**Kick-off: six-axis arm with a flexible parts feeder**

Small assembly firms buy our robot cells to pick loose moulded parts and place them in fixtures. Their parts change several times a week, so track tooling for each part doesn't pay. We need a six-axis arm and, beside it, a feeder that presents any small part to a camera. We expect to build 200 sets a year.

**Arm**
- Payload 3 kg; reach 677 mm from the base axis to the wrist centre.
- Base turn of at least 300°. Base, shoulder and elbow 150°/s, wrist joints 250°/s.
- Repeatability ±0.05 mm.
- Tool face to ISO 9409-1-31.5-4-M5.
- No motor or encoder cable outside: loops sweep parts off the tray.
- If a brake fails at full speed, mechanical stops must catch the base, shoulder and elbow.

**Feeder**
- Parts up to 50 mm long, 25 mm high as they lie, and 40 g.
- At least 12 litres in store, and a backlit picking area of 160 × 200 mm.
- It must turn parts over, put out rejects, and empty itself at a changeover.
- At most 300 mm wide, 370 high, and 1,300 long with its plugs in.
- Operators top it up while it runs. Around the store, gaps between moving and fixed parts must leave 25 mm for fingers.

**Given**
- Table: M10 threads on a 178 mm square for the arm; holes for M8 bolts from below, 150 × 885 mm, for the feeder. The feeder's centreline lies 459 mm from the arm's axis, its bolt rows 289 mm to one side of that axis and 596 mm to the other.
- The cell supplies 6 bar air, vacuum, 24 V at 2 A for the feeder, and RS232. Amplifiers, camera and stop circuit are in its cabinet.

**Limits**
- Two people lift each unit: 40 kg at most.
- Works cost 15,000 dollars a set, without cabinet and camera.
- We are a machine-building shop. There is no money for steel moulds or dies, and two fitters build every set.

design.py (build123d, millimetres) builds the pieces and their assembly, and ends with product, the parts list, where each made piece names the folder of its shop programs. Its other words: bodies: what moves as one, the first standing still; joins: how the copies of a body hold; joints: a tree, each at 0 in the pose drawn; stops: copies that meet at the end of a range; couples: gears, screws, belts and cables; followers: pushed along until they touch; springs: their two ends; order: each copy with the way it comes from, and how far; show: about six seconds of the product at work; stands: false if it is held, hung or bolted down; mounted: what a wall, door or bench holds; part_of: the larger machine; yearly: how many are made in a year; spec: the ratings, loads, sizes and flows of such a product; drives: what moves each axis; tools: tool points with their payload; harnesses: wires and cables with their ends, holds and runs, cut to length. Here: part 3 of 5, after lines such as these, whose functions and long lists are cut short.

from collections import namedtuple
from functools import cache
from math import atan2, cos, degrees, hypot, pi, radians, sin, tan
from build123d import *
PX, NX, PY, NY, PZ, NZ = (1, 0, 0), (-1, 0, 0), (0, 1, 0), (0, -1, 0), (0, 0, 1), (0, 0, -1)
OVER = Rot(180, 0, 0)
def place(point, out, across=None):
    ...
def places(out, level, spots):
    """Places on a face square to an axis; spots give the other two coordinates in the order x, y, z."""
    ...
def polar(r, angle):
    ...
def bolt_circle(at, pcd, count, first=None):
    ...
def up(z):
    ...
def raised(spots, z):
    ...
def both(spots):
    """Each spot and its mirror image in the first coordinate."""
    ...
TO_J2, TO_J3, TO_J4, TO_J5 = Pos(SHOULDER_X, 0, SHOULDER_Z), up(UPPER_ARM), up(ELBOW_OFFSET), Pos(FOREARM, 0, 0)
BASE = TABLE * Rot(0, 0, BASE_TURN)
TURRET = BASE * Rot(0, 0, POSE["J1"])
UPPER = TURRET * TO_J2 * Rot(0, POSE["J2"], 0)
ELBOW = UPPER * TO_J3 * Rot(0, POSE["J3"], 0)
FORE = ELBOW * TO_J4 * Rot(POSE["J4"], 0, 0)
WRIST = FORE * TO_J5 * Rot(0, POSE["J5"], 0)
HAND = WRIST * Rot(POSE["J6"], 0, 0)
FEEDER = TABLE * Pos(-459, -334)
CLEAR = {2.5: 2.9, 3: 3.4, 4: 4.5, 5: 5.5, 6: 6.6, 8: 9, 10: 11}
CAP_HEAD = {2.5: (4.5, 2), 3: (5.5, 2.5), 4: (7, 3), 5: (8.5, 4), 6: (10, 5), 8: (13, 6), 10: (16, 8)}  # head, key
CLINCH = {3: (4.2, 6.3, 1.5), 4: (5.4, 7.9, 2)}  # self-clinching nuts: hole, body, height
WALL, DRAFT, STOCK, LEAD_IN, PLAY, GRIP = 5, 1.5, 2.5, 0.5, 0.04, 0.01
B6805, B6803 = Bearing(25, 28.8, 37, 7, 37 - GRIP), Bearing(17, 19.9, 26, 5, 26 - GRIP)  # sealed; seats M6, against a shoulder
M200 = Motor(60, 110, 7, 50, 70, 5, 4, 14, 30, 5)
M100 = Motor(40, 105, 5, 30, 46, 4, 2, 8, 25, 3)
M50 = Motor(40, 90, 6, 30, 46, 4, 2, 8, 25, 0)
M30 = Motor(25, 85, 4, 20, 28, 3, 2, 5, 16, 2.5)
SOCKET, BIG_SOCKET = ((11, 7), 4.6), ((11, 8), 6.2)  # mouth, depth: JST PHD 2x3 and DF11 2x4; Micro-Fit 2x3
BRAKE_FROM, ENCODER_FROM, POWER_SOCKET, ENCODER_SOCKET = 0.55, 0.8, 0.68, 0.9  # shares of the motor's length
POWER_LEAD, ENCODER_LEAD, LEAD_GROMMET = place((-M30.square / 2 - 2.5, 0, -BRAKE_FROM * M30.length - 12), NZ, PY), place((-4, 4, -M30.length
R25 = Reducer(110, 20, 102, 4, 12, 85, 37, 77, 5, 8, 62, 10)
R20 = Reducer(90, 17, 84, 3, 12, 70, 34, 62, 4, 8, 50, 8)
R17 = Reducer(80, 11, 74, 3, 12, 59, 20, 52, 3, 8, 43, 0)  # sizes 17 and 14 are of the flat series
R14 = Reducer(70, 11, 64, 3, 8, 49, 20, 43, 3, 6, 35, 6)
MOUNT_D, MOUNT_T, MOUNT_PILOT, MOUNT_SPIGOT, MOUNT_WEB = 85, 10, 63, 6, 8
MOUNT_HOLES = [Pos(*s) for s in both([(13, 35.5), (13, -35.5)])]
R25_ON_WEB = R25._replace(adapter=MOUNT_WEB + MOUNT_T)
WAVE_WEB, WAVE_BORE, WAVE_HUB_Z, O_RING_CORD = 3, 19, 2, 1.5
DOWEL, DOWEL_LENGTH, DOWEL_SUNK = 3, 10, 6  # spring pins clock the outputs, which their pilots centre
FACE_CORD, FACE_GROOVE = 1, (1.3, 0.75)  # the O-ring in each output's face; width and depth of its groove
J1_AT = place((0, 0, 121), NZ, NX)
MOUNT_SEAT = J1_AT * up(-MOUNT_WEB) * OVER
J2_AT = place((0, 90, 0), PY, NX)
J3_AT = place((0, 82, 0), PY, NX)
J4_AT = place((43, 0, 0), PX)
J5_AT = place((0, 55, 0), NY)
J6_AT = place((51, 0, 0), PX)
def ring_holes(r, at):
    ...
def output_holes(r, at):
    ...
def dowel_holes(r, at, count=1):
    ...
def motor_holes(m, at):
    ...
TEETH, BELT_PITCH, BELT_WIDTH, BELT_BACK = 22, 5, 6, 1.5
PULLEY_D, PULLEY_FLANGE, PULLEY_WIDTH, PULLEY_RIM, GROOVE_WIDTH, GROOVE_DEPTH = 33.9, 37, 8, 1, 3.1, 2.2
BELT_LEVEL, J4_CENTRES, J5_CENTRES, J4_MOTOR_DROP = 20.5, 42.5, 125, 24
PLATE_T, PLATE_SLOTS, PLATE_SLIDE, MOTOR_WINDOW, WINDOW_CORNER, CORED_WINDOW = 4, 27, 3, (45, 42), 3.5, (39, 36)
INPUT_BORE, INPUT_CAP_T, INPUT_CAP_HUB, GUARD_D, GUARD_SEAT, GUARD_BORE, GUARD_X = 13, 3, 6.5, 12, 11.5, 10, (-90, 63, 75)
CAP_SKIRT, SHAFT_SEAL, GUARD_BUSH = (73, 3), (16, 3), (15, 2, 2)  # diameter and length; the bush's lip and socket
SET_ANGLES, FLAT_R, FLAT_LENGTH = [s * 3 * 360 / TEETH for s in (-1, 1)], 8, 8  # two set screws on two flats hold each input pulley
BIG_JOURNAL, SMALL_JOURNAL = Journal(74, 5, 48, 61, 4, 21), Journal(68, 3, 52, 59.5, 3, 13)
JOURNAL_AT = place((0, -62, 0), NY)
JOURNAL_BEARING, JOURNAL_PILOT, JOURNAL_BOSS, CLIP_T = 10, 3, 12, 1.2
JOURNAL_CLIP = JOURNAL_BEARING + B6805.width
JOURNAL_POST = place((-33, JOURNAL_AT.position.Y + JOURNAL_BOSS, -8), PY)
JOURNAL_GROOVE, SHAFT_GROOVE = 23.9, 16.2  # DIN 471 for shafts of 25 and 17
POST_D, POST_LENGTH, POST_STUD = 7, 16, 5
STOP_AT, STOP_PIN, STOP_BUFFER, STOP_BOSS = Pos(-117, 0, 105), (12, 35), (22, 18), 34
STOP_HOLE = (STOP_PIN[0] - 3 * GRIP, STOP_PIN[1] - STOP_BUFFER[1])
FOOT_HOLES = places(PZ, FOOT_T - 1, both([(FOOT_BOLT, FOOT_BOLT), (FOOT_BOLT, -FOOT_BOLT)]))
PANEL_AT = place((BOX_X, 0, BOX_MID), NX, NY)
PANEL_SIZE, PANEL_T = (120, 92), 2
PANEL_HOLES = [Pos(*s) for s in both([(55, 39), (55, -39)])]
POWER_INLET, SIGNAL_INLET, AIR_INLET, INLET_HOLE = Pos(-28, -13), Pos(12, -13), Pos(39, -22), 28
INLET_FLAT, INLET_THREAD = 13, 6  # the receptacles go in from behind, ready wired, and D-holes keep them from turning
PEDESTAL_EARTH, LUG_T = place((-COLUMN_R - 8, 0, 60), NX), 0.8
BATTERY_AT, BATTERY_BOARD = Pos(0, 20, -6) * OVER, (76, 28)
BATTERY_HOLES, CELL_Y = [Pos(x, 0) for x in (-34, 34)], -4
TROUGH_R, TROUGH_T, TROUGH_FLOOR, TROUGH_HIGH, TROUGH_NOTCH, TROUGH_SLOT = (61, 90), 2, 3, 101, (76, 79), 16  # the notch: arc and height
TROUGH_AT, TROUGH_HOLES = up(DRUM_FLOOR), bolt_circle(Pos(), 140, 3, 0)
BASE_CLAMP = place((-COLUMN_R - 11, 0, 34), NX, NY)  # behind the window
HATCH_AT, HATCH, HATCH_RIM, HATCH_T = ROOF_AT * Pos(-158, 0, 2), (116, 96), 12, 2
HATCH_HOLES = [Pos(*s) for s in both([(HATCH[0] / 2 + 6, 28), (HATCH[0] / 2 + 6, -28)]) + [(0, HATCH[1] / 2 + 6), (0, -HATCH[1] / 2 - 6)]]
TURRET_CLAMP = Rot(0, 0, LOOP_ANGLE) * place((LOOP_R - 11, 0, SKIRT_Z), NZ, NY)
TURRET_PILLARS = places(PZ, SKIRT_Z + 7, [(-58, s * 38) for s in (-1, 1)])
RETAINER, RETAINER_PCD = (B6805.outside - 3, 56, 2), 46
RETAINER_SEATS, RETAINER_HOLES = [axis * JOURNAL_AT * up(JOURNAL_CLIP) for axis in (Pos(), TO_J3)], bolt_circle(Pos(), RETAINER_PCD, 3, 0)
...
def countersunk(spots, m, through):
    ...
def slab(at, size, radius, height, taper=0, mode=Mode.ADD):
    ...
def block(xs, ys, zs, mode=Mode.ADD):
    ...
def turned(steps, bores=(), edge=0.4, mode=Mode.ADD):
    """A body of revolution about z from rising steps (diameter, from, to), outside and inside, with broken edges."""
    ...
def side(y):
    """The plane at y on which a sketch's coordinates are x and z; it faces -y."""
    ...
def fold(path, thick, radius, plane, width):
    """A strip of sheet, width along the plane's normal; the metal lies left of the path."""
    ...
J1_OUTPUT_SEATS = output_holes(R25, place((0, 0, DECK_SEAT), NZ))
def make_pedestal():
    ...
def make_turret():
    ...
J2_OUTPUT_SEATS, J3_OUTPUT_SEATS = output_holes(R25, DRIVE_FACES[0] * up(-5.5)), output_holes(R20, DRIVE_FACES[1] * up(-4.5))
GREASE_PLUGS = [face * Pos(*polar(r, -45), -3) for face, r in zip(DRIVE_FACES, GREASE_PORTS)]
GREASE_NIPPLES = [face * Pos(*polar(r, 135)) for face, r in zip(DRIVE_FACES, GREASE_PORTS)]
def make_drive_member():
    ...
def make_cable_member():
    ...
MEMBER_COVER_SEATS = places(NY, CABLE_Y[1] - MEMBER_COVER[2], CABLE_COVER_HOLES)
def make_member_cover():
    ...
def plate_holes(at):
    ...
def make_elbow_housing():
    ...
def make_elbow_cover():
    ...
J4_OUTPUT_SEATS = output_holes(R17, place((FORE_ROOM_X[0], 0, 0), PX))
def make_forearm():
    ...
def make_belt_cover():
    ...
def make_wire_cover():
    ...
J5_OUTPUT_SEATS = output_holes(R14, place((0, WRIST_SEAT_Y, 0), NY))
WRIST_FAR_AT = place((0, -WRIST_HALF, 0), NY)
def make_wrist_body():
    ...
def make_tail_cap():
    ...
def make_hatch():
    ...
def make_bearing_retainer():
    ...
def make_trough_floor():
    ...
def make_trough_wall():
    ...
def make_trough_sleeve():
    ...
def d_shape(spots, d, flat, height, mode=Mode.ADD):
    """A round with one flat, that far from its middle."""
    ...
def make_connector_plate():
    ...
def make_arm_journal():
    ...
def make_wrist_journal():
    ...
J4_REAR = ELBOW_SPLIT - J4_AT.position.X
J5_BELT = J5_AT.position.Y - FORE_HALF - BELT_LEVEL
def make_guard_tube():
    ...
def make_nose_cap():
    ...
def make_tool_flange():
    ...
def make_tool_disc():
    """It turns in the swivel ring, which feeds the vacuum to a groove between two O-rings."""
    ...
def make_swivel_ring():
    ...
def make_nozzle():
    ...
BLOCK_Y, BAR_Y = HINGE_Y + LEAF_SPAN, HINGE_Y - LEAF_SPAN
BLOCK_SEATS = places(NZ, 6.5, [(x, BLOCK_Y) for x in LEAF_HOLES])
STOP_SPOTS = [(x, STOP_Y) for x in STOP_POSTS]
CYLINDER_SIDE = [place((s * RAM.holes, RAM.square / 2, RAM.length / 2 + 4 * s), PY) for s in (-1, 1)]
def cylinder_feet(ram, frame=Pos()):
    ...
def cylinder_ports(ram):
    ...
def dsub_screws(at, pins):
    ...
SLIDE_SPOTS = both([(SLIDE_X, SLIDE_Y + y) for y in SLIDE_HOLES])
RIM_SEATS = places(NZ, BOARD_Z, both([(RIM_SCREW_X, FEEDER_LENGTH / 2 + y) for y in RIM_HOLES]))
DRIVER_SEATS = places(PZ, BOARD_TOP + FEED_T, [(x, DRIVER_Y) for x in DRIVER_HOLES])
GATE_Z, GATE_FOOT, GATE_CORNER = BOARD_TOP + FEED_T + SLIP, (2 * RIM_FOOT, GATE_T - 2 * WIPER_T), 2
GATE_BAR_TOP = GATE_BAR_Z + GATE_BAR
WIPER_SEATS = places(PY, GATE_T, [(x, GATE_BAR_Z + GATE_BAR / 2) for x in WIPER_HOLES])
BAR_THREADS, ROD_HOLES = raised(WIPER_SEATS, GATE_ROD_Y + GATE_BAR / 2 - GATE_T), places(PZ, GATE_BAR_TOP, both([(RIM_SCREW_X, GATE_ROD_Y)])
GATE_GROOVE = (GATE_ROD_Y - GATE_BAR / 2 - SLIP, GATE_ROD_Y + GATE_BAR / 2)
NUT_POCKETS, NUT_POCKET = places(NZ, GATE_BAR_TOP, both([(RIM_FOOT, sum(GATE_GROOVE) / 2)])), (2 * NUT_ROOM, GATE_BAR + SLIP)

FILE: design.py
def make_gate_bar():
    with BuildPart() as part:
        with Locations((0, GATE_ROD_Y, GATE_BAR_Z)):
            Box(2 * RIM_FOOT, GATE_BAR, GATE_BAR, align=ABOVE)
        holes(ROD_HOLES, CLEAR[GATE_NUT[0]], GATE_BAR)
        holes(BAR_THREADS, 3, GATE_BAR)
    return part.part


def make_gate():
    """The tray's end wall, which two cylinders lift: the front one lets rejects out, the rear one empties the hopper."""
    with BuildPart() as part:
        slab(Pos(0, GATE_T / 2, RIM_STEP), (2 * RIM_OUTSIDE, GATE_T), 4, RIM_TOP - RIM_STEP)
        fillet(part.edges().group_by(Axis.Z)[-1], RIM_EDGE)
        slab(Pos(0, GATE_T / 2, GATE_Z), GATE_FOOT, GATE_CORNER, RIM_STEP - GATE_Z)
        block((-RIM_OUTSIDE, RIM_OUTSIDE), GATE_GROOVE, (GATE_Z, GATE_BAR_TOP), Mode.SUBTRACT)
        with BuildSketch(*map(Plane, NUT_POCKETS)):
            SlotOverall(*NUT_POCKET)
        extrude(amount=GATE_BAR_TOP - RIM_STEP, mode=Mode.SUBTRACT)
        holes(WIPER_SEATS, CLEAR[3], GATE_T - GATE_ROD_Y)
    return part.part


def make_wiper_strip():
    with BuildPart() as part:
        block((-RIM_FOOT, RIM_FOOT), (GATE_T - WIPER_T, GATE_T), (GATE_Z, RIM_STEP - SLIP))
        countersunk(WIPER_SEATS, 3, WIPER_T)
    return part.part


GATE_Y, BACK_Y = HOPPER_Y[0] + HOPPER_T / 2, HOPPER_Y[1] - HOPPER_T / 2
SIDE_THREADS = places(PX, HOPPER_HALF + HOPPER_T, both([BRACKET_HOLES[::2]]))
SIDE_HOLES = places(PX, HOPPER_HALF + HOPPER_T, both([(BACK_Y - HOPPER_MID, z) for z in BACK_HOLES]))


def make_hopper_side():
    (low, high), x = HOPPER_Z, HOPPER_HALF
    with BuildPart() as part:
        with BuildSketch(side(0)):
            Polygon((x + LIP_BEVEL, low), (x + LIP_T, low), (x + LIP_T, HOPPER_SHOULDER), (x + HOPPER_T, HOPPER_SHOULDER), (x + HOPPER_T, high), (x, high), (x, low + LIP_BEVEL), align=None)
        extrude(amount=HOPPER_LENGTH / 2, both=True)
        fillet(part.edges().filter_by(Axis.X).group_by(Axis.Z)[-1], 2)
        holes(SIDE_THREADS, 4, HOPPER_T)
        holes(SIDE_HOLES, CLEAR[3], HOPPER_T)
    return part.part


def cross_wall_threads(y):
    return [p for out in (PX, NX) for p in places(out, out[0] * HOPPER_HALF, [(y, z) for z in BACK_HOLES])]


def cross_wall(y, low):
    block((-HOPPER_HALF, HOPPER_HALF), (y - HOPPER_T / 2, y + HOPPER_T / 2), (low, HOPPER_Z[1]))
    tapped(cross_wall_threads(y), 3, 10)


def make_hopper_back():
    with BuildPart() as part:
        cross_wall(BACK_Y, RIM_TOP + 1)
        holes(GATE_GUARD_THREADS, 4, HOPPER_T)
    return part.part


FLAP_Y, FLAP_Z = HOPPER_Y[0] + HOPPER_T, BOARD_TOP + FEED_T + METER_GAP
FLAP_THREADS = places(PY, FLAP_Y, [(x, METER_Z + FLAP_STRIP[0] / 2) for x in FLAP_HOLES])
FLAP_SEATS = raised(FLAP_THREADS, FLAP_T + FLAP_STRIP[1])


def make_metering_gate():
    with BuildPart() as part:
        cross_wall(GATE_Y, METER_Z)
        holes(FLAP_THREADS, 4, HOPPER_T)
    return part.part


def make_metering_flap():
    least, most = METER_RANGE
    with BuildPart() as part:
        with BuildSketch(side(FLAP_Y)):
            with Locations((0, FLAP_Z + FLAP_HIGH / 2)):
                RectangleRounded(2 * (HOPPER_HALF - SLIP), FLAP_HIGH, 2)
            with Locations(*[(p.position.X, p.position.Z + METER_GAP - (least + most) / 2) for p in FLAP_THREADS]):
                SlotCenterToCenter(most - least, CLEAR[4], rotation=90, mode=Mode.SUBTRACT)
        extrude(amount=FLAP_T, dir=PY)
    return part.part


def make_flap_strip():
    high, thick = FLAP_STRIP
    with BuildPart() as part:
        slab(place((0, FLAP_Y + FLAP_T, METER_Z + high / 2), PY), (2 * (HOPPER_HALF - 1), high), 2, thick)
        holes(FLAP_SEATS, CLEAR[4], thick)
    return part.part


HOPPER_PLACES = [Pos(0, HOPPER_MID) * Rot(0, 0, a) for a in (0, 180)]
BRACKET_LOW, BRACKET_HIGH = places(PX, FEEDER_WIDTH / 2 + BRACKET_T, both([BRACKET_HOLES[:2]])), raised(SIDE_THREADS, BRACKET_T)


def make_hopper_bracket():
    outer, inner, (low, knee, high) = FEEDER_WIDTH / 2, HOPPER_HALF + HOPPER_T, BRACKET_Z
    with BuildPart() as part:
        fold([(inner, high), (inner, knee), (outer, knee), (outer, low)], BRACKET_T, BRACKET_T, side(BRACKET_LENGTH / 2), BRACKET_LENGTH)
        for s in (-1, 1):  # the upper edge is cut back for the heads of the cross walls' screws
            block((inner - 1, inner + BRACKET_T + 1), (s * BRACKET_EDGE / 2, s * BRACKET_LENGTH), (knee + 7, high + 1), Mode.SUBTRACT)
        holes(BRACKET_LOW + BRACKET_HIGH, CLEAR[4], BRACKET_T)
    return part.part


def make_gate_guard():
    (front, rear), (foot, outlet, roof, high), t = GATE_GUARD_Y, GATE_GUARD_Z, SHEET
    half, corner = FEEDER_WIDTH / 2, 2 * t + 0.5
    with BuildPart() as part:
        fold([(front, high), (front, roof), (rear, roof), (rear, outlet)], t, t, Plane.YZ.offset(corner - half), 2 * (half - corner))
        fold([(half, foot), (half, roof + t), (-half, roof + t), (-half, foot)], t, t, side(rear + t - corner), rear + t - front - 2 * corner)
        holes(raised(GATE_GUARD_THREADS, t), CLEAR[4], t)
    return part.part


def make_clamp_block():
    with BuildPart() as part:
        Box(*BAR_SIZE[:2], LEAF_Z - BED_T, align=ABOVE)
        spots = [(x, 0) for x in LEAF_HOLES]
        tapped(places(NZ, 0, spots) + places(PZ, LEAF_Z - BED_T, spots), 6, 13)
    return part.part


def make_leaf_bar():
    with BuildPart() as part:
        Box(*BAR_SIZE, align=BELOW)
        holes([Pos(x, 0) for x in LEAF_HOLES], CLEAR[6], BAR_SIZE[2])
    return part.part


def make_leaf_spring():
    with BuildPart() as part:
        slab(Pos(), LEAF_SIZE[:2], 3, LEAF_SIZE[2])
        holes([Pos(x, s * LEAF_SPAN) for x in LEAF_HOLES for s in (-1, 1)], CLEAR[6], 0, LEAF_SIZE[2])
    return part.part


def make_stop_bar():
    with BuildPart() as part:
        Box(*STOP_BAR, align=BELOW)
        holes([Pos()], STOP_SLEEVE[1] + 2, STOP_BAR[2])
        holes([Pos(x, 0) for x in STOP_POSTS], CLEAR[6], STOP_BAR[2])
    return part.part


def make_stop_sleeve():
    bore, outside = STOP_SLEEVE
    with BuildPart() as part:
        turned([(outside, 0, SLEEVE_LENGTH)], [(bore, 0, SLEEVE_LENGTH)], 0)
    return part.part


SPRING_Z = BOARD_Z - CAP_GAP - SPRING_FLANGE[1] - SPRING_LENGTH
SPRING_AT = FLIP_AT * up(SPRING_Z - BED_T)
STEM_TOP = SPRING_SPIGOT[1] + FLIP_RAM.stroke + CAP_GUIDE


def make_spring_seat():
    (flange, thick), (spigot, high), foot = SPRING_FLANGE, SPRING_SPIGOT, FLIP_ROD_TOP - SPRING_Z
    with BuildPart() as part:
        turned([(14, foot, -thick), (flange, -thick, 0), (spigot, 0, high), (SPRING_STEM - SLIP, high, STEM_TOP)])
        holes([up(STEM_TOP)], CLEAR[6], STEM_TOP - foot)
    return part.part


def make_spring_cap():
    (flange, thick), low = SPRING_FLANGE, STEM_TOP - CAP_GUIDE
    top = SPRING_LENGTH + thick
    with BuildPart() as part:
        turned([(SPRING_SPIGOT[0], low, SPRING_LENGTH), (flange, SPRING_LENGTH, top)])
        holes([up(top)], SPRING_STEM, top - low)
        holes([up(top)], CAP_BORE, top - STEM_TOP)
    return part.part


def make_coupling_spring():
    with BuildPart() as part:
        turned([(SPRING_D, 0, SPRING_LENGTH)], [(SPRING_D - 2 * SPRING_WIRE, 0, SPRING_LENGTH)], 0)
    return part.part


def circuit_board(size, spots, rivets=()):
    with BuildPart() as part:
        slab(Pos(), size, 2, PCB_T)
        holes(spots, 3.2, 0, PCB_T)
        for spot in rivets:
            holes([spot], 2.6, 0, PCB_T)
    return part.part


def make_battery_board():
    return circuit_board(BATTERY_BOARD, BATTERY_HOLES, [Pos(23.2 * s, CELL_Y - 6 * s) for s in (-1, 1)])


def make_control_board():
    return circuit_board(CONTROL_BOARD, CONTROL_HOLES)


# ================================================================ bought parts
def hexagon(at, flats, height, mode=Mode.ADD):
    with BuildSketch(Plane(at)) as outline:
        RegularPolygon(flats / 2, 6, major_radius=False)
    extrude(outline.sketch, height, mode=mode)


@cache
def make_screw(name):
    standard, size = name.split(" M")
    m, length = map(float, size.split("x"))
    r, tip = m / 2, min(0.12 * m, 0.6)
    head, key = CAP_HEAD[m]
    if standard == "ISO4762":
        top, outline = m, [(r, 0), (head / 2, 0), (head / 2, 0.9 * m), (head / 2 - 0.1 * m, m)]
    elif standard == "ISO7380":
        top, key, outline = 0.55 * m, 0.63 * m, [(r, 0), (0.95 * m, 0), (0.95 * m, 0.08 * m), (0.86 * m, 0.22 * m), (0.42 * m, 0.55 * m)]
    elif standard == "ISO10642":
        top, key, outline = 0, 0.63 * m, [(r, -0.62 * m), (1.12 * m, 0)]
    else:
        top, key, outline = 0, r, [(r, 0)]
    with BuildPart() as part:
        with BuildSketch(Plane.XZ):
            Polygon((0, -length), (r - tip, -length), (r, tip - length), *outline, (0, top), align=None)
        revolve(axis=Axis.Z)
        hexagon(up(top), key, -0.45 * m, Mode.SUBTRACT)
    return part.part


@cache
def make_ring(bore, outside, length, edge=0.3):
    """Washers, bearing rings, sleeves and, without a bore, pins."""
    with BuildPart() as part:
        turned([(outside, 0, length)], [(bore, 0, length)], edge)
    return part.part


def ball_track(b, d, play):
    """The balls are drawn as a rib of the outer ring, in a groove of the inner"""
    low, high = 0.3 * b.width - play, 0.7 * b.width + play
    return [(d, 0, low), (b.race - 1 - 2 * play, low, high), (d, high, b.width)]


@cache
def make_bearing_inner(b):
    with BuildPart() as part:
        turned(ball_track(b, b.race, PLAY), [(b.bore, 0, b.width)], 0)
    return part.part


@cache
def make_bearing_outer(b):
    with BuildPart() as part:
        turned([(b.outside, 0, b.width)], ball_track(b, b.race + 0.5, 0), 0.3)
    return part.part


@cache
def make_nut(m, flats, high):
    with BuildPart() as part:
        hexagon(Pos(), flats, high)
        holes([up(high)], m, high)
    return part.part


@cache
def make_clinch_nut(m):
    shank, body, high = CLINCH[m]
    with BuildPart() as part:
        turned([(shank, -0.9, 0), (body, 0, high)], [(m, -0.9, high)], 0)
    return part.part


def make_grommet():
    grip = SHEET + CONSOLE_T
    with BuildPart() as part:
        slab(Pos(), CONSOLE_WINDOW, 4, grip)
        for z in (-1, grip):
            slab(up(z), [v + 2 for v in CONSOLE_WINDOW], 5, 1)
        slab(up(-1), [v - 1.6 for v in CONSOLE_WINDOW], 3.2, grip + 2, mode=Mode.SUBTRACT)
    return part.part


@cache
def make_circlip(groove, outside, lug, thick):
    eyes = [Pos(*polar(groove / 2 + lug / 2 + 0.1, angle)) for angle in (-20, 20)]
    with BuildPart() as part:
        add(make_ring(groove, outside, thick, 0))
        with Locations(*eyes):
            Cylinder(lug / 2, thick, align=ABOVE)
        holes(eyes, 1.8, 0, thick)
        block((0, outside), (-1.8, 1.8), (0, thick), Mode.SUBTRACT)
    return part.part


@cache
def make_standoff(m, flats, length, stud):
    with BuildPart() as part:
        hexagon(Pos(), flats, length)
        Cylinder(m / 2, stud, align=BELOW)
        holes([up(length)], m, min(2 * m, length - 2))
    return part.part


def motor_body(m, top, bottom):
    with BuildSketch(Plane.XY.offset(-top)) as section:
        Rectangle(m.square, m.square)
        Rectangle(*[m.pcd - CAP_HEAD[m.screw][0] - 0.6] * 2, rotation=45, mode=Mode.INTERSECT)
    extrude(section.sketch, top - bottom)


def motor_socket(m, share):
    return place((m.square / 2, 0, -share * m.length), PX, PY)


@cache
def make_motor(m):
    """Flange, frame and wound stator."""
    end = BRAKE_FROM * m.length
    with BuildPart() as part:
        slab(Pos(), (m.square, m.square), 2, -m.flange)
        Cylinder(m.pilot / 2 - 0.01, 2.5, align=ABOVE)
        motor_body(m, m.flange, end)
        holes(motor_holes(m, Pos()), CLEAR[m.screw], m.flange)
        holes([Pos()], m.shaft + 0.06, end, 3)
        holes([up(-m.flange - 2)], m.square / 2 + 1, end - m.flange - 6)
    return part.part


def motor_section(m, top, bottom, socket, mouth, depth):
    middle = (top + bottom) / 2 * m.length
    with BuildPart() as part:
        motor_body(m, top * m.length, bottom * m.length)
        holes([Pos()], m.shaft + 0.06, min(bottom, ENCODER_SOCKET) * m.length)
        holes([up(1.5 - middle)], m.square / 2 + 1, 3)
        if m != M30:
            slab(motor_socket(m, socket), mouth, 0.5, -depth, mode=Mode.SUBTRACT)
        elif socket == POWER_SOCKET:
            slab(POWER_LEAD, LEAD_GROMMET[:2], 0.4, -LEAD_GROMMET[2])
    return part.part


@cache
def make_brake(m):
    return motor_section(m, BRAKE_FROM, ENCODER_FROM, POWER_SOCKET, *BIG_SOCKET)


@cache
def make_encoder(m):
    return motor_section(m, ENCODER_FROM, 1, ENCODER_SOCKET, *SOCKET)


@cache
def make_rotor(m):
    """Shaft with its flat, magnets, brake disc and code disc."""
    d, brake, code, end = m.square / 2, -(BRAKE_FROM + ENCODER_FROM) / 2 * m.length, -ENCODER_SOCKET * m.length, 4.2 - BRAKE_FROM * m.length
    with BuildPart() as part:
        turned([(d, code - 0.5, code + 0.5), (m.shaft, code + 0.5, brake - 1), (d, brake - 1, brake + 1), (m.shaft, brake + 1, end),
                (d, end, -m.flange - 2.2), (m.shaft - 0.02, -m.flange - 2.2, m.shaft_length)], edge=0.3)
        block((0.42 * m.shaft, m.shaft), (-m.shaft, m.shaft), (5, m.shaft_length), Mode.SUBTRACT)
        if m.end_screw:
            holes([up(m.shaft_length)], m.end_screw, 2.5 * m.end_screw)
    return part.part


def o_ring_bore(r):
    return r.output + 2


@cache
def make_flexspline(r):
    """The hat-shaped flexspline with the outer ring of the crossed-roller bearing."""
    with BuildPart() as part:
        turned([(r.outside, 0, r.ring), (r.spline, r.ring, r.length - 3)], [(r.spline - 1.2, 0, r.length - 3)])
        turned([(r.output + 5, 2.5, 3.5), (r.output + 8, 3.5, r.ring - 4), (r.output + 5, r.ring - 4, r.ring)], [(r.spline, 2.5, r.ring)], 0, Mode.SUBTRACT)
        turned([(o_ring_bore(r) + 3.6, 0, 1.2)], [(o_ring_bore(r) - 0.6, 0, 1.2)], 0, Mode.SUBTRACT)
        holes(ring_holes(r, up(r.ring)), CLEAR[r.ring_screw], r.ring)
    return part.part


def face_ring_bore(r):
    return r.spline + 2


def output_thread(r):
    return 2.4 * r.screw


@cache
def make_circular_spline(r):
    """The circular spline with the inner ring of the crossed-roller bearing."""
    with BuildPart() as part:
        turned([(r.output + 7.94, 3.53, r.ring - 4.03), (r.output - 0.02, r.ring - 4.03, r.length)], [(r.spline + 2, 3.53, r.length - 11), (r.spline + 0.1, r.length - 11, r.length)])
        holes(output_holes(r, up(r.length)), r.screw, output_thread(r))
        holes(dowel_holes(r, up(r.length), 2), DOWEL, DOWEL_SUNK)
        middle, (width, depth) = face_ring_bore(r) + FACE_CORD, FACE_GROOVE
        turned([(middle + width, r.length - depth, r.length)], [(middle - width, r.length - depth, r.length)], 0, Mode.SUBTRACT)
    return part.part


@cache
def make_wave_generator(r, m=None):
    """With a blind bore and flat for a motor's shaft, or bored through for an input shaft."""
    hub, top = WAVE_HUB_Z - max(0, r.adapter - R25.adapter), r.length - 4
    with BuildPart() as part:
        turned([((m.shaft if m else WAVE_BORE) + 8, hub, top - 6), (r.spline - 1.3, top - 6, top)])
        if m:
            end = m.shaft_length - r.adapter
            holes([up(end)], m.shaft, end - hub)
            block((0.42 * m.shaft + 0.02, m.shaft / 2 + 1), (-m.shaft / 2, m.shaft / 2), (hub, end))
            holes([up(top)], CLEAR[m.end_screw], top - end)
            holes([up(top)], CAP_HEAD[m.end_screw][0] + 1, top - end - WAVE_WEB)
        else:
            holes([up(top)], WAVE_BORE, top)
    return part.part


@cache
def make_lip_seal(r):
    with BuildPart() as part:
        turned([(r.output + 5, r.ring - 3, r.ring)], [(r.output, r.ring - 3, r.ring - 1.5), (r.output + 2, r.ring - 1.5, r.ring)], 0)
    return part.part


def make_shaft_seal():
    outside, width = SHAFT_SEAL
    with BuildPart() as part:
        turned([(outside + 0.1, 0, width)], [(GUARD_D - 0.1, 0, 1), (GUARD_D + 1.5, 1, width)], 0)
    return part.part


def make_guard_bush():
    outside, lip, socket = GUARD_BUSH
    with BuildPart() as part:
        turned([(outside, -lip, socket)], [(GUARD_BORE - 0.2, -lip, 0), (GUARD_D - 0.08, 0, socket)], 0.8)
    return part.part


@cache
def make_o_ring(bore, cord=O_RING_CORD):
    with BuildPart() as part:
        Torus((bore + cord) / 2, cord / 2)
    return part.part


def make_belt(centres):
    """Round two like pulleys, at the origin and along +x; teeth on the straight runs only"""
    with BuildPart() as part:
        with BuildSketch():
            with Locations((centres / 2, 0)):
                SlotCenterToCenter(centres, PULLEY_D + 2 * BELT_BACK)
                SlotCenterToCenter(centres, PULLEY_D, mode=Mode.SUBTRACT)
                with GridLocations(BELT_PITCH, PULLEY_D - 0.6, int((centres - 24) / BELT_PITCH) + 1, 2):
                    Circle(GROOVE_WIDTH / 2 - 0.1)
        extrude(amount=BELT_WIDTH / 2, both=True)
    return part.part


@cache
def make_eye_bolt():
    with BuildPart() as part:
        turned([(5, -8, 0), (11, 0, 3), (5.5, 3, 7.5)])
        with Locations(Pos(0, 0, 15.8) * Rot(0, 0, -40) * Rot(90, 0, 0)):
            Torus(8.8, 2)
    return part.part


@cache
def make_angled_nipple():
    neck = place((0, 0, NIPPLE_STEM - 3.5), PX)
    with BuildPart() as part:
        turned([(6, -4.3, 3)])
        hexagon(Pos(), 7, NIPPLE_STEM)
        with Locations(neck):
            Cylinder(2.25, 10, align=ABOVE)
        with Locations(neck * up(11)):
            Sphere(3.2)
    return part.part


def make_grease_nipple():
    with BuildPart() as part:
        turned([(6, -4.3, 3), (4.5, 3, 7)])
        hexagon(Pos(), 7, 3)
        with Locations(up(7.5)):
            Sphere(3.2)
    return part.part


@cache
def make_elbow_fitting(m, flats, high, reach):
    """A push-in fitting whose mouth faces +x."""
    with BuildPart() as part:
        turned([(m, -m, 0), (flats - 1, 0, high + flats / 2)])
        hexagon(Pos(), flats, 3)
        with Locations(place((0, 0, high), PX)):
            Cylinder(flats / 2 - 0.6, reach, align=ABOVE)
        holes([up(high)], AIR_WAY, high + m)
        holes([place((reach, 0, high), PX)], AIR_WAY + 0.2, reach)
    return part.part


def make_straight_fitting():
    with BuildPart() as part:
        turned([(5, -5, 0), (7, 0, FITTING_LENGTH)])
        hexagon(Pos(), 8, 2.8)
        holes([up(-5)], AIR_WAY, 0, FITTING_LENGTH + 5)
    return part.part


@cache
def make_bulkhead(m, flats, bore, behind):
    with BuildPart() as part:
        turned([(m, -behind, 4), (m - 1, 4, 11)])
        hexagon(Pos(), flats, 4)
        holes([up(11)], bore, 11 + behind)
    return part.part


@cache
def make_round_inlet():
    with BuildPart() as part:
        shell = 2 * INLET_FLAT - 1
        turned([(INLET_HOLE, -12, -PANEL_T - 3), (INLET_HOLE + 7, -PANEL_T - 3, -PANEL_T), (shell, -PANEL_T, 20)], [(0, -12, 8), (shell - 3, 8, 20)])
        d_shape([up(-PANEL_T)], INLET_HOLE, INLET_FLAT, PANEL_T + INLET_THREAD)
    return part.part


def clip_eye(bore):
    return 0, -bore / 2 - 5, bore / 2 + CLIP_WALL + 0.1


def make_cable_clip(bore, m=3):
    with BuildPart() as part:
        block((-4, 4), (clip_eye(bore)[1], 4), (0, 2 * CLIP_WALL))
        with Locations(place(clip_eye(bore), PX)):
            Cylinder(bore / 2 + CLIP_WALL, 8)
            Cylinder(bore / 2, 8, mode=Mode.SUBTRACT)
        holes([Pos()], CLEAR[m], 0, 2 * CLIP_WALL)
    return part.part


def make_blanking_plug():
    with BuildPart() as part:
        turned([(ACCESS_D + 0.2, -6, 0), (ACCESS_D + 5, 0, 1.5)], [(ACCESS_D - 4, -6, 0), (0, 0, 1.5)])
    return part.part


def make_suction_cup():
    with BuildPart() as part:
        with BuildSketch(Plane.XZ):
            folds = [(CUP_D / 2 - 3 * (k % 2), CUP_LENGTH - 3 * k) for k in range(6)]
            Polygon((2.2, 0), (4, 0), *folds[::-1], *[(r - 1, z) for r, z in folds], (1, 6), (1, 4), (2.2, 4), align=None)
        revolve(axis=Axis.Z)
    return part.part


PISTON_Z, PISTON_T = 5, 12


def push_in_ports(mouths, depth):
    with Locations(*mouths):
        Cylinder(PORT_D / 2, PORT_HIGH, align=BELOW)
    holes(mouths, AIR_WAY, PORT_HIGH + depth)


@cache
def make_cylinder(ram):
    with BuildPart() as part:
        slab(Pos(), (ram.square, ram.square), 3, ram.length)
        holes([up(PISTON_Z)], ram.bore, 0, PISTON_T + ram.stroke)
        holes([up(PISTON_Z)], ROD_D + 0.06, 0, ram.length)
        holes(cylinder_feet(ram), CLEAR[ram.screw], 0, ram.length)
        if ram == RAM:
            counterbored(raised(CYLINDER_SIDE, -3), 4, ram.square, 3)
        push_in_ports(cylinder_ports(ram), 9)
    return part.part


@cache
def make_piston(ram):
    top = ram.length + ROD_OUT
    with BuildPart() as part:
        turned([(ram.bore - 0.06, PISTON_Z, PISTON_Z + PISTON_T), (ROD_D, PISTON_Z + PISTON_T, top)], [(0, PISTON_Z, top - 12), (6, top - 12, top)])
    return part.part


PIN_CYLINDER = 85
PIN_PORT = up(-PIN_CYLINDER - PORT_HIGH) * OVER


@cache
def make_gate_cylinder():
    with BuildPart() as part:
        turned([(12, -PIN_CYLINDER, 0), (8, 0, BOARD_T - 1)])
        holes([up(6 - PIN_CYLINDER)], 10, 0, 8 + GATE_LIFT)
        holes([up(6 - PIN_CYLINDER)], 4.06, 0, PIN_CYLINDER + BOARD_T)
        push_in_ports([PIN_PORT], 7)
    return part.part


GATE_ROD_TOP = GATE_BAR_TOP - BOARD_Z + 4


@cache
def make_gate_rod():
    with BuildPart() as part:
        turned([(9.94, 6 - PIN_CYLINDER, 14 - PIN_CYLINDER), (4, 14 - PIN_CYLINDER, GATE_ROD_TOP)])
    return part.part


def make_buffer(d=20, length=BUFFER_T):
    with BuildPart() as part:
        turned([(6, -BUFFER_STUD, 0), (d, 0, length)], edge=1)
    return part.part


def make_valve_block():
    width, depth, high = VALVES_SIZE
    with BuildPart() as part:
        slab(Pos(), (width, depth), 2, 18)
        with GridLocations(VALVE_PITCH, 0, VALVE_COUNT, 1):
            Box(VALVE_PITCH - 1, depth - 6, high, align=ABOVE)
        push_in_ports([port for pair in VALVE_PORTS for port in pair], 10)
        holes([VALVES_SUPPLY], SUPPLY_HOSE_D - 2, 20)
        slab(VALVES_SOCKET, SOCKET[0], 0.5, -6, mode=Mode.SUBTRACT)
        holes(VALVES_HOLES, CLEAR[4], 0, high)
    return part.part


def make_reversing_valve():
    width, depth, high = REVERSER_SIZE
    with BuildPart() as part:
        slab(Pos(), (width, depth + 24), 2, REVERSER_FOOT)
        slab(Pos(), (width, depth), 2, high)
        push_in_ports(REVERSER_INLETS, 21)
        push_in_ports(REVERSER_OUTLETS, 12)
        slab(REVERSER_SOCKET, SOCKET[0], 0.5, -6, mode=Mode.SUBTRACT)
        holes(REVERSER_HOLES, CLEAR[4], 0, REVERSER_FOOT)
    return part.part

@cache
def make_plunger_case():
    """Its rolled lip keeps the ball; the spring is not drawn"""
    outside, length = PLUNGER
    with BuildPart() as part:
        turned([(outside, -length, 0)], [(0, -length, -BALL_D), (BALL_D + 0.06, -BALL_D, -0.3), (BALL_D - 0.2, -0.3, 0)], 0)
    return part.part


@cache
def make_plunger_ball():
    with BuildPart() as part:
        Sphere(BALL_D / 2)
    return part.part


def make_backlight():
    with BuildPart() as part:
        slab(Pos(0, PICK_Y), LAMP_SIZE[:2], 3, 3)
        slab(Pos(0, PICK_Y), (PICK_WINDOW[0], LAMP_SIZE[1]), 3, LAMP_SIZE[2])
        holes(places(PZ, 3, LAMP_HOLES), CLEAR[4], 3)
    return part.part


def make_power_inlet():
    with BuildPart() as part:
        slab(Pos(), (POWER_CUT + 4, POWER_CUT + 4), 1.5, 2)
        slab(Pos(), (POWER_CUT, POWER_CUT), 1, -16)
        block((-POWER_CUT / 2 - 0.6, POWER_CUT / 2 + 0.6), (-3, 3), (-CONSOLE_T - 2, -CONSOLE_T))  # snap barbs
        slab(up(2), (POWER_CUT - 3, POWER_CUT - 3), 1, -12, mode=Mode.SUBTRACT)
    return part.part


def dsub_shell(pins, grow, height, mode=Mode.ADD):
    with BuildSketch() as shell:
        Trapezoid(DSUB[pins][0] + 2 * grow, 8 + 2 * grow, 80, rotation=180)
        fillet(shell.vertices(), 2.5 + grow)
    extrude(shell.sketch, height, dir=PZ, mode=mode)


def make_dsub_socket(pins):
    with BuildPart() as part:
        slab(Pos(), (DSUB[pins][2], 12.5), 1, 1)
        dsub_shell(pins, 0, 7)
        slab(Pos(), (DSUB[pins][3], DSUB_BODY), 2.5, -5)
        holes(dsub_screws(up(1), pins), 3.1, 1)
        holes([Pos(1.385 * (k - pins // 2), 1.42 * (-1) ** k, 7) for k in range(pins)], 1.1, 5)
    return part.part


def make_dsub_plug():
    half = DSUB[25][2] / 2 + 1
    with BuildPart() as part:
        with BuildSketch(Plane.XZ) as hood:
            Polygon((-half, 0), (half, 0), (half, 20), (9, 40), (-9, 40), (-half, 20), align=None)
            fillet([v for v in hood.vertices() if v.Y > 0], 5)
        extrude(amount=8.5, both=True)
        dsub_shell(25, 0.1, 1, Mode.SUBTRACT)
        holes(dsub_screws(up(20), 25), 3.2, 20)
        holes(dsub_screws(up(20), 25), 9, 0, 20)
    return part.part


@cache
def make_thumb_screw():
    with BuildPart() as part:
        turned([(3, -22.5, 0), (5.5, 0, 22)])
    return part.part


@cache
def make_workpiece():
    with BuildPart() as part:
        slab(Pos(), WORKPIECE[:2], 5, WORKPIECE[2] - 5)
        slab(Pos(-7, 0), (WORKPIECE[0] / 2, WORKPIECE[1] - 6), 4, WORKPIECE[2])
        holes([Pos(11, 0)], 9, 0, WORKPIECE[2])
    return part.part


# ================================================================ assembly
# Each drive: reducer, motor, ratio, and where its hat flange lies as seen from the motor's link and from the output's link.
Drive = namedtuple("Drive", "reducer motor watts ratio case output case_body output_body")
DRIVES = {
    "J1": Drive(R25_ON_WEB, M200, 200, 120, TURRET * J1_AT, BASE * J1_AT, "turret", "frame"),
    "J2": Drive(R25, M200, 200, 160, TURRET * TO_J2 * J2_AT, UPPER * J2_AT, "turret", "upper arm"),
    "J3": Drive(R20, M100, 100, 120, ELBOW * J3_AT, UPPER * TO_J3 * J3_AT, "elbow", "upper arm"),
    "J4": Drive(R17, M50, 50, 80, ELBOW * TO_J4 * J4_AT, FORE * J4_AT, "elbow", "forearm"),
    "J5": Drive(R14, M50, 50, 80, FORE * TO_J5 * J5_AT, WRIST * J5_AT, "forearm", "wrist"),
    "J6": Drive(R14, M30, 30, 50, WRIST * J6_AT, HAND * J6_AT, "wrist", "hand"),
}
J1, J2, J3, J4, J5, J6 = DRIVES.values()
DIRECT, BELTED = ("J1", "J2", "J3", "J6"), ("J4", "J5")
MOTORS = {j: DRIVES[j].case * up(-DRIVES[j].reducer.adapter) for j in DIRECT} | {"J4": ELBOW * J4_MOTOR_AT, "J5": FORE * J5_MOTOR_AT}
MOTOR_PULLEYS = [MOTORS[j] * up(BELT_LEVEL) * OVER for j in BELTED]
INPUT_PULLEYS = [J4.case * up(J4_REAR - BELT_LEVEL) * OVER, J5.case * up(J5_BELT) * OVER]
BELTS = [Location(Plane(a.position, b.position - a.position, a.z_axis.direction)) for a, b in zip(MOTOR_PULLEYS, INPUT_PULLEYS)]
JOURNALS = [TURRET * TO_J2 * JOURNAL_AT, ELBOW * JOURNAL_AT]
SHOULDER_BUFFERS = [TURRET * TO_J2 * BELL_SEAT, UPPER * SHANK_SEAT]
SMALL_BEARINGS = [J4.case * up(-B6803.width), J4.case * up(J4_REAR), J5.case * up(-B6803.width), J5.output * up(R14.length), WRIST * WRIST_FAR_AT * OVER]
O_RING_AT = up(0.6)
PANEL = BASE * PANEL_AT
PILLAR_HIGH, PILLAR_STUD = SHELF_Z - BED_T, 7
EARTHS = {"pedestal": BASE * PEDESTAL_EARTH, "member": UPPER * MEMBER_EARTH, "forearm": FORE * FORE_EARTH, "wrist": WRIST * WRIST_EARTH,
          **{f"turret {k}": TURRET * p * up(PILLAR_HIGH) for k, p in enumerate(TURRET_PILLARS, 1)}, **{f"elbow {k}": ELBOW * p for k, p in enumerate(ELBOW_EARTHS, 1)}}
LOOP_CLAMPS = [BASE * BASE_CLAMP, TURRET * TURRET_CLAMP]
DOWELS = [(j, p) for j, d in DRIVES.items() for p in dowel_holes(d.reducer, d.output * up(d.reducer.length - DOWEL_SUNK), 1 + (j in ("J2", "J3")))]
TOOL = HAND * FLANGE_AT
TOOL_FITTING, ELBOW_FITTING = TOOL * SWIVEL_TURN * TOOL_PORT, ELBOW * ELBOW_AIR * Rot(0, 0, -50)
ARM_POSTS = {"shoulder": TURRET * TO_J2 * JOURNAL_POST, "elbow": ELBOW * JOURNAL_POST, "hood": ELBOW * ELBOW_POST, "forearm": FORE * FORE_POST}
POSTS = {**ARM_POSTS, **{name: FEEDER * Pos(*spot, BED_T) for name, spot in BED_POSTS.items()}}
POST_TIPS, POST_SCREW = raised(ARM_POSTS.values(), POST_LENGTH), "ISO7380 M4x8"
DAMPER_POST = BOARD_Z + DAMPER_REACH - BUFFER_T - ROD_TOP - STROKE
STOP_POST = STOP_BAR_TOP - STOP_BAR[2] - BED_T
HANGER = FEEDER * Pos(0, STOP_Y, BOARD_Z) * OVER
SENSOR_Z, JACK_POST = BOARD_Z - SENSOR_GAP - SENSOR_LENGTH, 5
JACKS = dsub_screws(SERIAL_AT, 9) + dsub_screws(PARALLEL_AT, 25)


def at(frame, spots):
    return [frame * p for p in spots]


def under(spots):
    return [p * OVER for p in spots]


def over_lugs(*names):
    return [EARTHS[name] * up(LUG_T) for name in names]


def face_ring(d):
    return d.output * up(d.reducer.length - FACE_GROOVE[1] / 2) * make_o_ring(face_ring_bore(d.reducer), FACE_CORD)


# Screws: size, body, seats. All that turn or shake in metal, and the gates' nuts, go in with threadlocker, which also seals the adapters' through holes;
# the motors' flanges sit on liquid gasket
SCREWS = {
    "Floor bolt": ("ISO7380 M10x25", "frame", at(BASE, raised(FOOT_HOLES, 2))),
    "Trough screw": ("ISO10642 M3x10", "frame", at(BASE * TROUGH_AT * up(TROUGH_FLOOR), TROUGH_HOLES)),
    "Plate screw": ("ISO7380 M4x10", "frame", at(PANEL * up(PANEL_T), PANEL_HOLES)),
    "Battery screw": ("ISO7380 M3x6", "frame", at(PANEL * BATTERY_AT * up(PCB_T), BATTERY_HOLES)),
    "Earth screw": ("ISO4762 M4x8", "frame", over_lugs("pedestal")),
    "Turret earth screw": ("ISO4762 M5x8", "turret", over_lugs("turret 1", "turret 2")),
    "Member earth screw": ("ISO4762 M4x8", "upper arm", over_lugs("member")),
    "Elbow earth screw": ("ISO4762 M4x8", "elbow", over_lugs("elbow 1", "elbow 2")),
    "Forearm earth screw": ("ISO4762 M4x8", "forearm", over_lugs("forearm")),
    "Wrist earth screw": ("ISO4762 M4x8", "wrist", over_lugs("wrist")),
    "Base clamp screw": ("ISO7380 M4x10", "frame", [LOOP_CLAMPS[0] * up(2 * CLIP_WALL)]),
    "Turret clamp screw": ("ISO7380 M4x8", "turret", [LOOP_CLAMPS[1] * up(2 * CLIP_WALL)]),
    "Hatch screw": ("ISO7380 M4x10", "turret", at(TURRET * HATCH_AT * up(HATCH_T), HATCH_HOLES)),
    "Mount screw": ("ISO4762 M4x16", "turret", at(TURRET * MOUNT_SEAT * up(MOUNT_T), MOUNT_HOLES)),
    "J1 ring screw": ("ISO4762 M4x30", "turret", ring_holes(R25, J1.case * up(R25.ring))),
    "J2 ring screw": ("ISO4762 M4x40", "turret", ring_holes(R25, J2.case * up(R25.ring))),
    "J3 ring screw": ("ISO4762 M3x30", "elbow", ring_holes(R20, J3.case * up(R20.ring))),
    "J4 ring screw": ("ISO4762 M3x20", "elbow", ring_holes(R17, J4.case * up(R17.ring))),
    "J5 ring screw": ("ISO4762 M3x20", "forearm", under(ring_holes(R14, J5.case * up(-INPUT_CAP_T)))),
    "J6 ring screw": ("ISO4762 M3x25", "wrist", ring_holes(R14, J6.case * up(NOSE_SEAT - J6_AT.position.X))),
    "J1 output screw": ("ISO4762 M5x20", "frame", at(BASE, J1_OUTPUT_SEATS)),
    "J2 output screw": ("ISO4762 M5x20", "upper arm", at(UPPER, J2_OUTPUT_SEATS)),
    "J3 output screw": ("ISO4762 M4x30", "upper arm", at(UPPER, J3_OUTPUT_SEATS)),
    "J4 output screw": ("ISO4762 M3x16", "forearm", at(FORE, J4_OUTPUT_SEATS)),
    "J5 output screw": ("ISO4762 M3x16", "wrist", at(WRIST, J5_OUTPUT_SEATS)),
    "J6 output screw": ("ISO4762 M3x10", "hand", output_holes(R14, TOOL * up(-FLANGE_SEAT))),
    **{f"{j} motor screw": (f"ISO4762 M{d.motor.screw}x{length}", d.case_body, under(motor_holes(d.motor, MOTORS[j] * up(-d.motor.flange))))
       for (j, d), length in zip(DRIVES.items(), (16, 16, 12, 10, 10, 10))},
    **{f"{j} shaft screw": (f"ISO4762 M{DRIVES[j].motor.end_screw}x{length}", f"{j} rotor", [MOTORS[j] * up(DRIVES[j].motor.shaft_length + WAVE_WEB)])
       for j, length in zip(DIRECT, (12, 12, 8, 8))},
    **{f"{j} plate screw": ("ISO4762 M4x12", DRIVES[j].case_body, plate_holes(MOTORS[j] * up(PLATE_T))) for j in BELTED},
    **{f"{j} motor set screw": ("ISO4026 M3x8", f"{j} rotor", [p * place((0.42 * M50.shaft + 8, 0, 0), PX)]) for j, p in zip(BELTED, MOTOR_PULLEYS)},
    **{f"{j} input set screw": ("ISO4026 M3x6", f"{j} input", [p * Rot(0, 0, angle) * place((FLAT_R + 6, 0, 0), PX) for angle in SET_ANGLES]) for j, p in zip(BELTED, INPUT_PULLEYS)},
    **{f"{j} journal screw": ("ISO10642 M4x12", DRIVES[j].case_body, bolt_circle(p * up(BIG_JOURNAL.thick), BIG_JOURNAL.pcd, 4)) for j, p in zip(("J2", "J3"), JOURNALS)},
    "J5 journal screw": ("ISO10642 M3x10", "forearm", bolt_circle(FORE * SMALL_JOURNAL_AT * up(SMALL_JOURNAL.thick), SMALL_JOURNAL.pcd, 4)),
    "Grease plug": ("ISO4762 M6x8", "upper arm", at(UPPER, GREASE_PLUGS)),
    "Hub screw": ("ISO4026 M5x6", "upper arm", at(UPPER, raised(HUB_SCREWS, 2))),
    "Member cover screw": ("ISO4762 M4x12", "upper arm", at(UPPER, MEMBER_COVER_SEATS)),
    "Retainer screw": ("ISO7380 M3x8", "upper arm", [UPPER * p * up(RETAINER[2]) * h for p in RETAINER_SEATS for h in RETAINER_HOLES]),
    "Elbow cover screw": ("ISO4762 M4x30", "elbow", at(ELBOW, raised(HOOD_HOLES, HOOD_SEAT))),
    "Belt cover screw": ("ISO4762 M3x25", "forearm", at(FORE, places(PY, FORE_HALF + BELT_COVER[2], COVER_HOLES))),
    "Wire cover screw": ("ISO4762 M3x10", "forearm", at(FORE, places(NY, -FORE_HALF - WIRE_COVER[2], COVER_HOLES))),
    "Harness clip screw": ("ISO7380 M4x8", "upper arm", [UPPER * MEMBER_CLIP * up(2 * CLIP_WALL)]),
    "Clip screw": ("ISO7380 M3x6", "forearm", at(FORE, raised([*CLIPS.values(), CHEEK_CLIP], 2 * CLIP_WALL))),
    "Wrist clip screw": ("ISO7380 M3x8", "wrist", [WRIST * WRIST_CLIP * up(2 * CLIP_WALL)]),
    "Band screw": ("ISO4026 M4x6", "wrist", [WRIST * BAND_SCREW * up(2.5)]),
    "Tail screw": ("ISO7380 M3x8", "wrist", at(WRIST * TAIL_AT * up(TAIL_T), TAIL_HOLES)),
    "Tool screw": ("ISO4762 M5x10", "hand", bolt_circle(TOOL * up(3), FLANGE_PCD, 4)),
    "Stop bar screw": ("ISO4762 M6x20", "frame", at(FEEDER, places(PZ, STOP_BAR_TOP, STOP_SPOTS))),
    "Stop screw": ("ISO4762 M6x65", "tray", [HANGER * up(SLEEVE_LENGTH + 2)]),
    "Service screw": ("ISO7380 M4x8", "frame", at(FEEDER * SERVICE_AT * up(SHEET), SERVICE_HOLES)),
    "Bonding screw": ("ISO7380 M4x8", "frame", [FEEDER * BOND_AT]),
    "Panel foot screw": ("ISO4762 M5x12", "frame", at(FEEDER, places(PZ, BED_T + SHEET, both(SIDE_FOOT_HOLES)))),
    "Panel screw": ("ISO7380 M4x8", "frame", [FEEDER * end * p for end in ENDS for out in (PX, NX) for p in places(out, out[0] * FEEDER_WIDTH / 2, END_HOLES)]),
    "Box screw": ("ISO4762 M3x6", "frame", at(FEEDER, places(PY, SHEET, CONSOLE_HOLES))),
    "Cylinder screw": ("ISO4762 M4x60", "frame", cylinder_feet(RAM, FEEDER * DAMPER_AT * up(RAM.length))),
    "Flip cylinder screw": ("ISO4762 M5x65", "frame", cylinder_feet(FLIP_RAM, FEEDER * FLIP_AT * up(FLIP_RAM.length))),
    "Reverser screw": ("ISO4762 M4x12", "frame", at(FEEDER * REVERSER_AT * up(REVERSER_FOOT), REVERSER_HOLES)),
    "Valve screw": ("ISO4762 M4x25", "frame", at(FEEDER * VALVES_AT * up(18), VALVES_HOLES)),
    "Board screw": ("ISO7380 M3x6", "frame", at(FEEDER * CONTROL_AT * up(PCB_T), CONTROL_HOLES)),
    "Shelf screw": ("ISO10642 M5x12", "frame", at(FEEDER, places(PZ, SHELF_TOP, PILLAR_SPOTS))),
    "Lamp screw": ("ISO7380 M4x8", "frame", at(FEEDER, places(PZ, SHELF_TOP + 3, LAMP_HOLES))),
    "Slide screw": ("ISO7380 M4x30", "frame", at(FEEDER, places(PZ, SHELF_TOP + SLIDE_HIGH, SLIDE_SPOTS))),
    "Block screw": ("ISO4762 M6x16", "frame", at(FEEDER, BLOCK_SEATS)),
    "Leaf screw": ("ISO4762 M6x12", "frame", at(FEEDER, places(PZ, LEAF_Z + LEAF_SIZE[2], [(x, BLOCK_Y) for x in LEAF_HOLES]))),
    "Bar screw": ("ISO4762 M6x20", "tray", at(FEEDER, places(NZ, LEAF_Z, [(x, BAR_Y) for x in LEAF_HOLES]))),
    "Rim screw": ("ISO4762 M4x20", "tray", at(FEEDER, RIM_SEATS)),
    "Feed cylinder screw": ("ISO4762 M4x45", "tray", at(FEEDER * FEED_AT, raised(CYLINDER_SIDE, -3))),
    "Driver screw": ("ISO4762 M6x20", "sheet", [FEEDER * FEED_AT * up(RAM.length + ROD_OUT + DRIVER_SIZE[1])]),
    "Sheet screw": ("ISO10642 M4x12", "sheet", at(FEEDER, DRIVER_SEATS)),
    "Seat screw": ("ISO4762 M6x55", "flip rod", [FEEDER * SPRING_AT * up(STEM_TOP + CAP_WASHER[2])]),
    **{f"{name.title()} wiper screw": ("ISO10642 M3x12", f"{name} gate", at(FEEDER * end, WIPER_SEATS)) for name, end in zip(("reject", "purge"), ENDS)},
    "Bracket screw": ("ISO7380 M4x8", "frame", [FEEDER * b * p for b in HOPPER_PLACES for p in BRACKET_LOW]),
    "Wall screw": ("ISO7380 M4x12", "frame", [FEEDER * b * p for b in HOPPER_PLACES for p in BRACKET_HIGH]),
    "Back screw": ("ISO7380 M3x16", "frame", at(FEEDER, raised(cross_wall_threads(BACK_Y), HOPPER_T))),
    "Metering screw": ("ISO7380 M3x16", "frame", at(FEEDER, raised(cross_wall_threads(GATE_Y), HOPPER_T))),
    "Flap screw": ("ISO7380 M4x20", "frame", at(FEEDER, FLAP_SEATS)),
    "Gate guard screw": ("ISO7380 M4x10", "frame", at(FEEDER, raised(GATE_GUARD_THREADS, SHEET))),
}


def screws(name):
    size, _, seats = SCREWS[name]
    return [s * make_screw(size) for s in seats]


def behind(name, grip):
    """The places of the nuts for a set of screws."""
    return under(raised(SCREWS[name][2], -grip))


if __name__ == "__main__":
    assembly = Compound(children=[
        BASE * make_pedestal(),  # Pedestal-1
        *[BASE * p * make_ring(10.5, 20, 2, 0) for p in FOOT_HOLES],  # Floor washer
        BASE * TROUGH_AT * make_trough_floor(),  # Trough floor-1
        BASE * TROUGH_AT * make_trough_sleeve(),  # Trough sleeve-1
        BASE * TROUGH_AT * make_trough_wall(),  # Trough wall-1
        PANEL * make_connector_plate(),  # Connector plate-1
        *[PANEL * p * up(PANEL_T) * make_round_inlet() for p in (POWER_INLET, SIGNAL_INLET)],  # Round inlet
        *[PANEL * p * up(PANEL_T) * Rot(0, 0, 30) * make_nut(INLET_HOLE, 32, 4) for p in (POWER_INLET, SIGNAL_INLET)],  # Inlet nut
        PANEL * AIR_INLET * up(PANEL_T) * make_bulkhead(10, 12, AIR_WAY, 14),  # Arm air inlet-1
        PANEL * AIR_INLET * up(-3) * make_nut(10, 12, 3),  # Arm air nut-1
        *[PANEL * BATTERY_AT * p * up(-8) * make_ring(3, 4.2, 8, 0) for p in BATTERY_HOLES],  # Battery standoff
        PANEL * BATTERY_AT * make_battery_board(),  # Battery board-1
        TURRET * make_turret(),  # Turret-1
        TURRET * HATCH_AT * make_hatch(),  # Hatch-1
        BASE * STOP_AT * up(-STOP_HOLE[1]) * make_ring(0, *STOP_PIN),  # Stop pin-1
        BASE * STOP_AT * make_ring(STOP_PIN[0] - 0.5, *STOP_BUFFER),  # Stop buffer-1
        *[p * make_buffer(*SHOULDER_BUFFER) for p in SHOULDER_BUFFERS],  # Shoulder buffer
        *[p * make_buffer(*ELBOW_BUFFER) for p in at(ELBOW, ELBOW_SEATS)],  # Elbow buffer
        UPPER * make_drive_member(),  # Drive member-1
        UPPER * make_cable_member(),  # Cable member-1
        UPPER * make_member_cover(),  # Member cover-1
        *[UPPER * p * make_bearing_retainer() for p in RETAINER_SEATS],  # Bearing retainer
        *[p * make_ring(DOWEL - 1.2, DOWEL + PLAY, DOWEL_LENGTH) for _, p in DOWELS],  # Dowel
        *[p * make_grease_nipple() for p in at(UPPER, GREASE_NIPPLES)],  # Grease nipple
        ELBOW * ELBOW_NIPPLE * make_angled_nipple(),  # Angled nipple-1
        *[p * make_arm_journal() for p in JOURNALS],  # Arm journal
        *[p * up(JOURNAL_BEARING) * make_bearing_inner(B6805) for p in JOURNALS],  # Arm bearing inner
        *[p * up(JOURNAL_BEARING) * make_bearing_outer(B6805) for p in JOURNALS],  # Arm bearing outer

        *[p * up(JOURNAL_CLIP + 0.1) * make_circlip(JOURNAL_GROOVE, 29.9, 4.4, CLIP_T) for p in JOURNALS],  # Journal circlip
        *[p * up(-JOURNAL_PILOT - 0.5) * make_ring(BIG_JOURNAL.bore - 1, BIG_JOURNAL.bore + 0.08, 24) for p in JOURNALS],  # Journal liner
        ELBOW * make_elbow_housing(),  # Elbow housing-1
        ELBOW * make_elbow_cover(),  # Elbow cover-1
        *[ELBOW * p * make_eye_bolt() for p in EYE_PLACES],  # Eye bolt
        ELBOW * USER_PORT * make_elbow_fitting(8, 11, 8, 20),  # User air port-1
        ELBOW_FITTING * make_elbow_fitting(5, 8, 7, 12),  # Hose fitting-1
        FORE * make_forearm(),  # Forearm-1
        FORE * Pos(0, FORE_HALF) * OVER * make_belt_cover(),  # Belt cover-1
        FORE * Pos(0, -FORE_HALF) * make_wire_cover(),  # Wire cover-1
        FORE * place((FORK_X, 0, 0), PX) * make_blanking_plug(),  # Blanking plug-1
        FORE * place((0, 0, 0), PX) * make_guard_tube(),  # Guard tube-1
        FORE * place((GUARD_X[0], 0, 0), PX) * make_guard_bush(),  # Guard bush-1
        FORE * SMALL_JOURNAL_AT * make_wrist_journal(),  # Wrist journal-1
        FORE * SMALL_JOURNAL_AT * up(-15) * make_ring(SMALL_JOURNAL.bore - 2, SMALL_JOURNAL.bore + 0.08, 14.5),  # Wrist liner-1
        WRIST * make_wrist_body(),  # Wrist body-1
        WRIST * TAIL_AT * make_tail_cap(),  # Tail cap-1
        J6.case * make_nose_cap(),  # Nose cap-1
        TOOL * make_tool_flange(),  # Tool flange-1
        TOOL * Pos(FLANGE_PCD / 2, 0, -6) * make_ring(0, FLANGE_PIN, 12),  # Tool pin-1
        TOOL * make_tool_disc(),  # Tool disc-1
        *[TOOL * up(sum(span) / 2) * make_o_ring(46, 1) for span in SWIVEL_GROOVES[::2]],  # Swivel O-ring
        TOOL * SWIVEL_TURN * make_swivel_ring(),  # Swivel ring-1
        TOOL_FITTING * make_straight_fitting(),  # Swivel fitting-1
        TOOL * SWIVEL_TURN * STAY_AT * OVER * make_ring(0, *STAY_PIN),  # Stay pin-1
        TOOL * up(TOOL_T) * make_nozzle(),  # Nozzle-1
        TOOL * up(TOOL_T + NOZZLE_LENGTH - 2) * make_suction_cup(),  # Suction cup-1
        MOTORS["J1"] * make_motor(J1.motor),  # J1 motor-1
        MOTORS["J1"] * make_rotor(J1.motor),  # J1 rotor-1
        MOTORS["J1"] * make_brake(J1.motor),  # J1 brake-1
        MOTORS["J1"] * make_encoder(J1.motor),  # J1 encoder-1
        J1.case * make_flexspline(J1.reducer),  # J1 flexspline-1
        J1.output * make_circular_spline(J1.reducer),  # J1 circular spline-1
        J1.case * make_wave_generator(J1.reducer, J1.motor),  # J1 wave generator-1
        J1.case * make_lip_seal(J1.reducer),  # J1 lip seal-1
        J1.case * O_RING_AT * make_o_ring(o_ring_bore(J1.reducer)),  # J1 O-ring-1
        face_ring(J1),  # J1 output O-ring-1
        MOTORS["J2"] * make_motor(J2.motor),  # J2 motor-1
        MOTORS["J2"] * make_rotor(J2.motor),  # J2 rotor-1
        MOTORS["J2"] * make_brake(J2.motor),  # J2 brake-1
        MOTORS["J2"] * make_encoder(J2.motor),  # J2 encoder-1
        J2.case * make_flexspline(J2.reducer),  # J2 flexspline-1
        J2.output * make_circular_spline(J2.reducer),  # J2 circular spline-1
        J2.case * make_wave_generator(J2.reducer, J2.motor),  # J2 wave generator-1
        J2.case * make_lip_seal(J2.reducer),  # J2 lip seal-1
        J2.case * O_RING_AT * make_o_ring(o_ring_bore(J2.reducer)),  # J2 O-ring-1
        face_ring(J2),  # J2 output O-ring-1
        MOTORS["J3"] * make_motor(J3.motor),  # J3 motor-1
        MOTORS["J3"] * make_rotor(J3.motor),  # J3 rotor-1
        MOTORS["J3"] * make_brake(J3.motor),  # J3 brake-1
        MOTORS["J3"] * make_encoder(J3.motor),  # J3 encoder-1
        J3.case * make_flexspline(J3.reducer),  # J3 flexspline-1
        J3.output * make_circular_spline(J3.reducer),  # J3 circular spline-1
        J3.case * make_wave_generator(J3.reducer, J3.motor),  # J3 wave generator-1
        J3.case * make_lip_seal(J3.reducer),  # J3 lip seal-1
        J3.case * O_RING_AT * make_o_ring(o_ring_bore(J3.reducer)),  # J3 O-ring-1
        face_ring(J3),  # J3 output O-ring-1
        MOTORS["J4"] * make_motor(J4.motor),  # J4 motor-1
        MOTORS["J4"] * make_rotor(J4.motor),  # J4 rotor-1
        MOTORS["J4"] * make_brake(J4.motor),  # J4 brake-1
        MOTORS["J4"] * make_encoder(J4.motor),  # J4 encoder-1
        J4.case * make_flexspline(J4.reducer),  # J4 flexspline-1
        J4.output * make_circular_spline(J4.reducer),  # J4 circular spline-1
        J4.case * make_wave_generator(J4.reducer),  # J4 wave generator-1
        J4.case * make_lip_seal(J4.reducer),  # J4 lip seal-1
        J4.case * O_RING_AT * make_o_ring(o_ring_bore(J4.reducer)),  # J4 O-ring-1
        face_ring(J4),  # J4 output O-ring-1
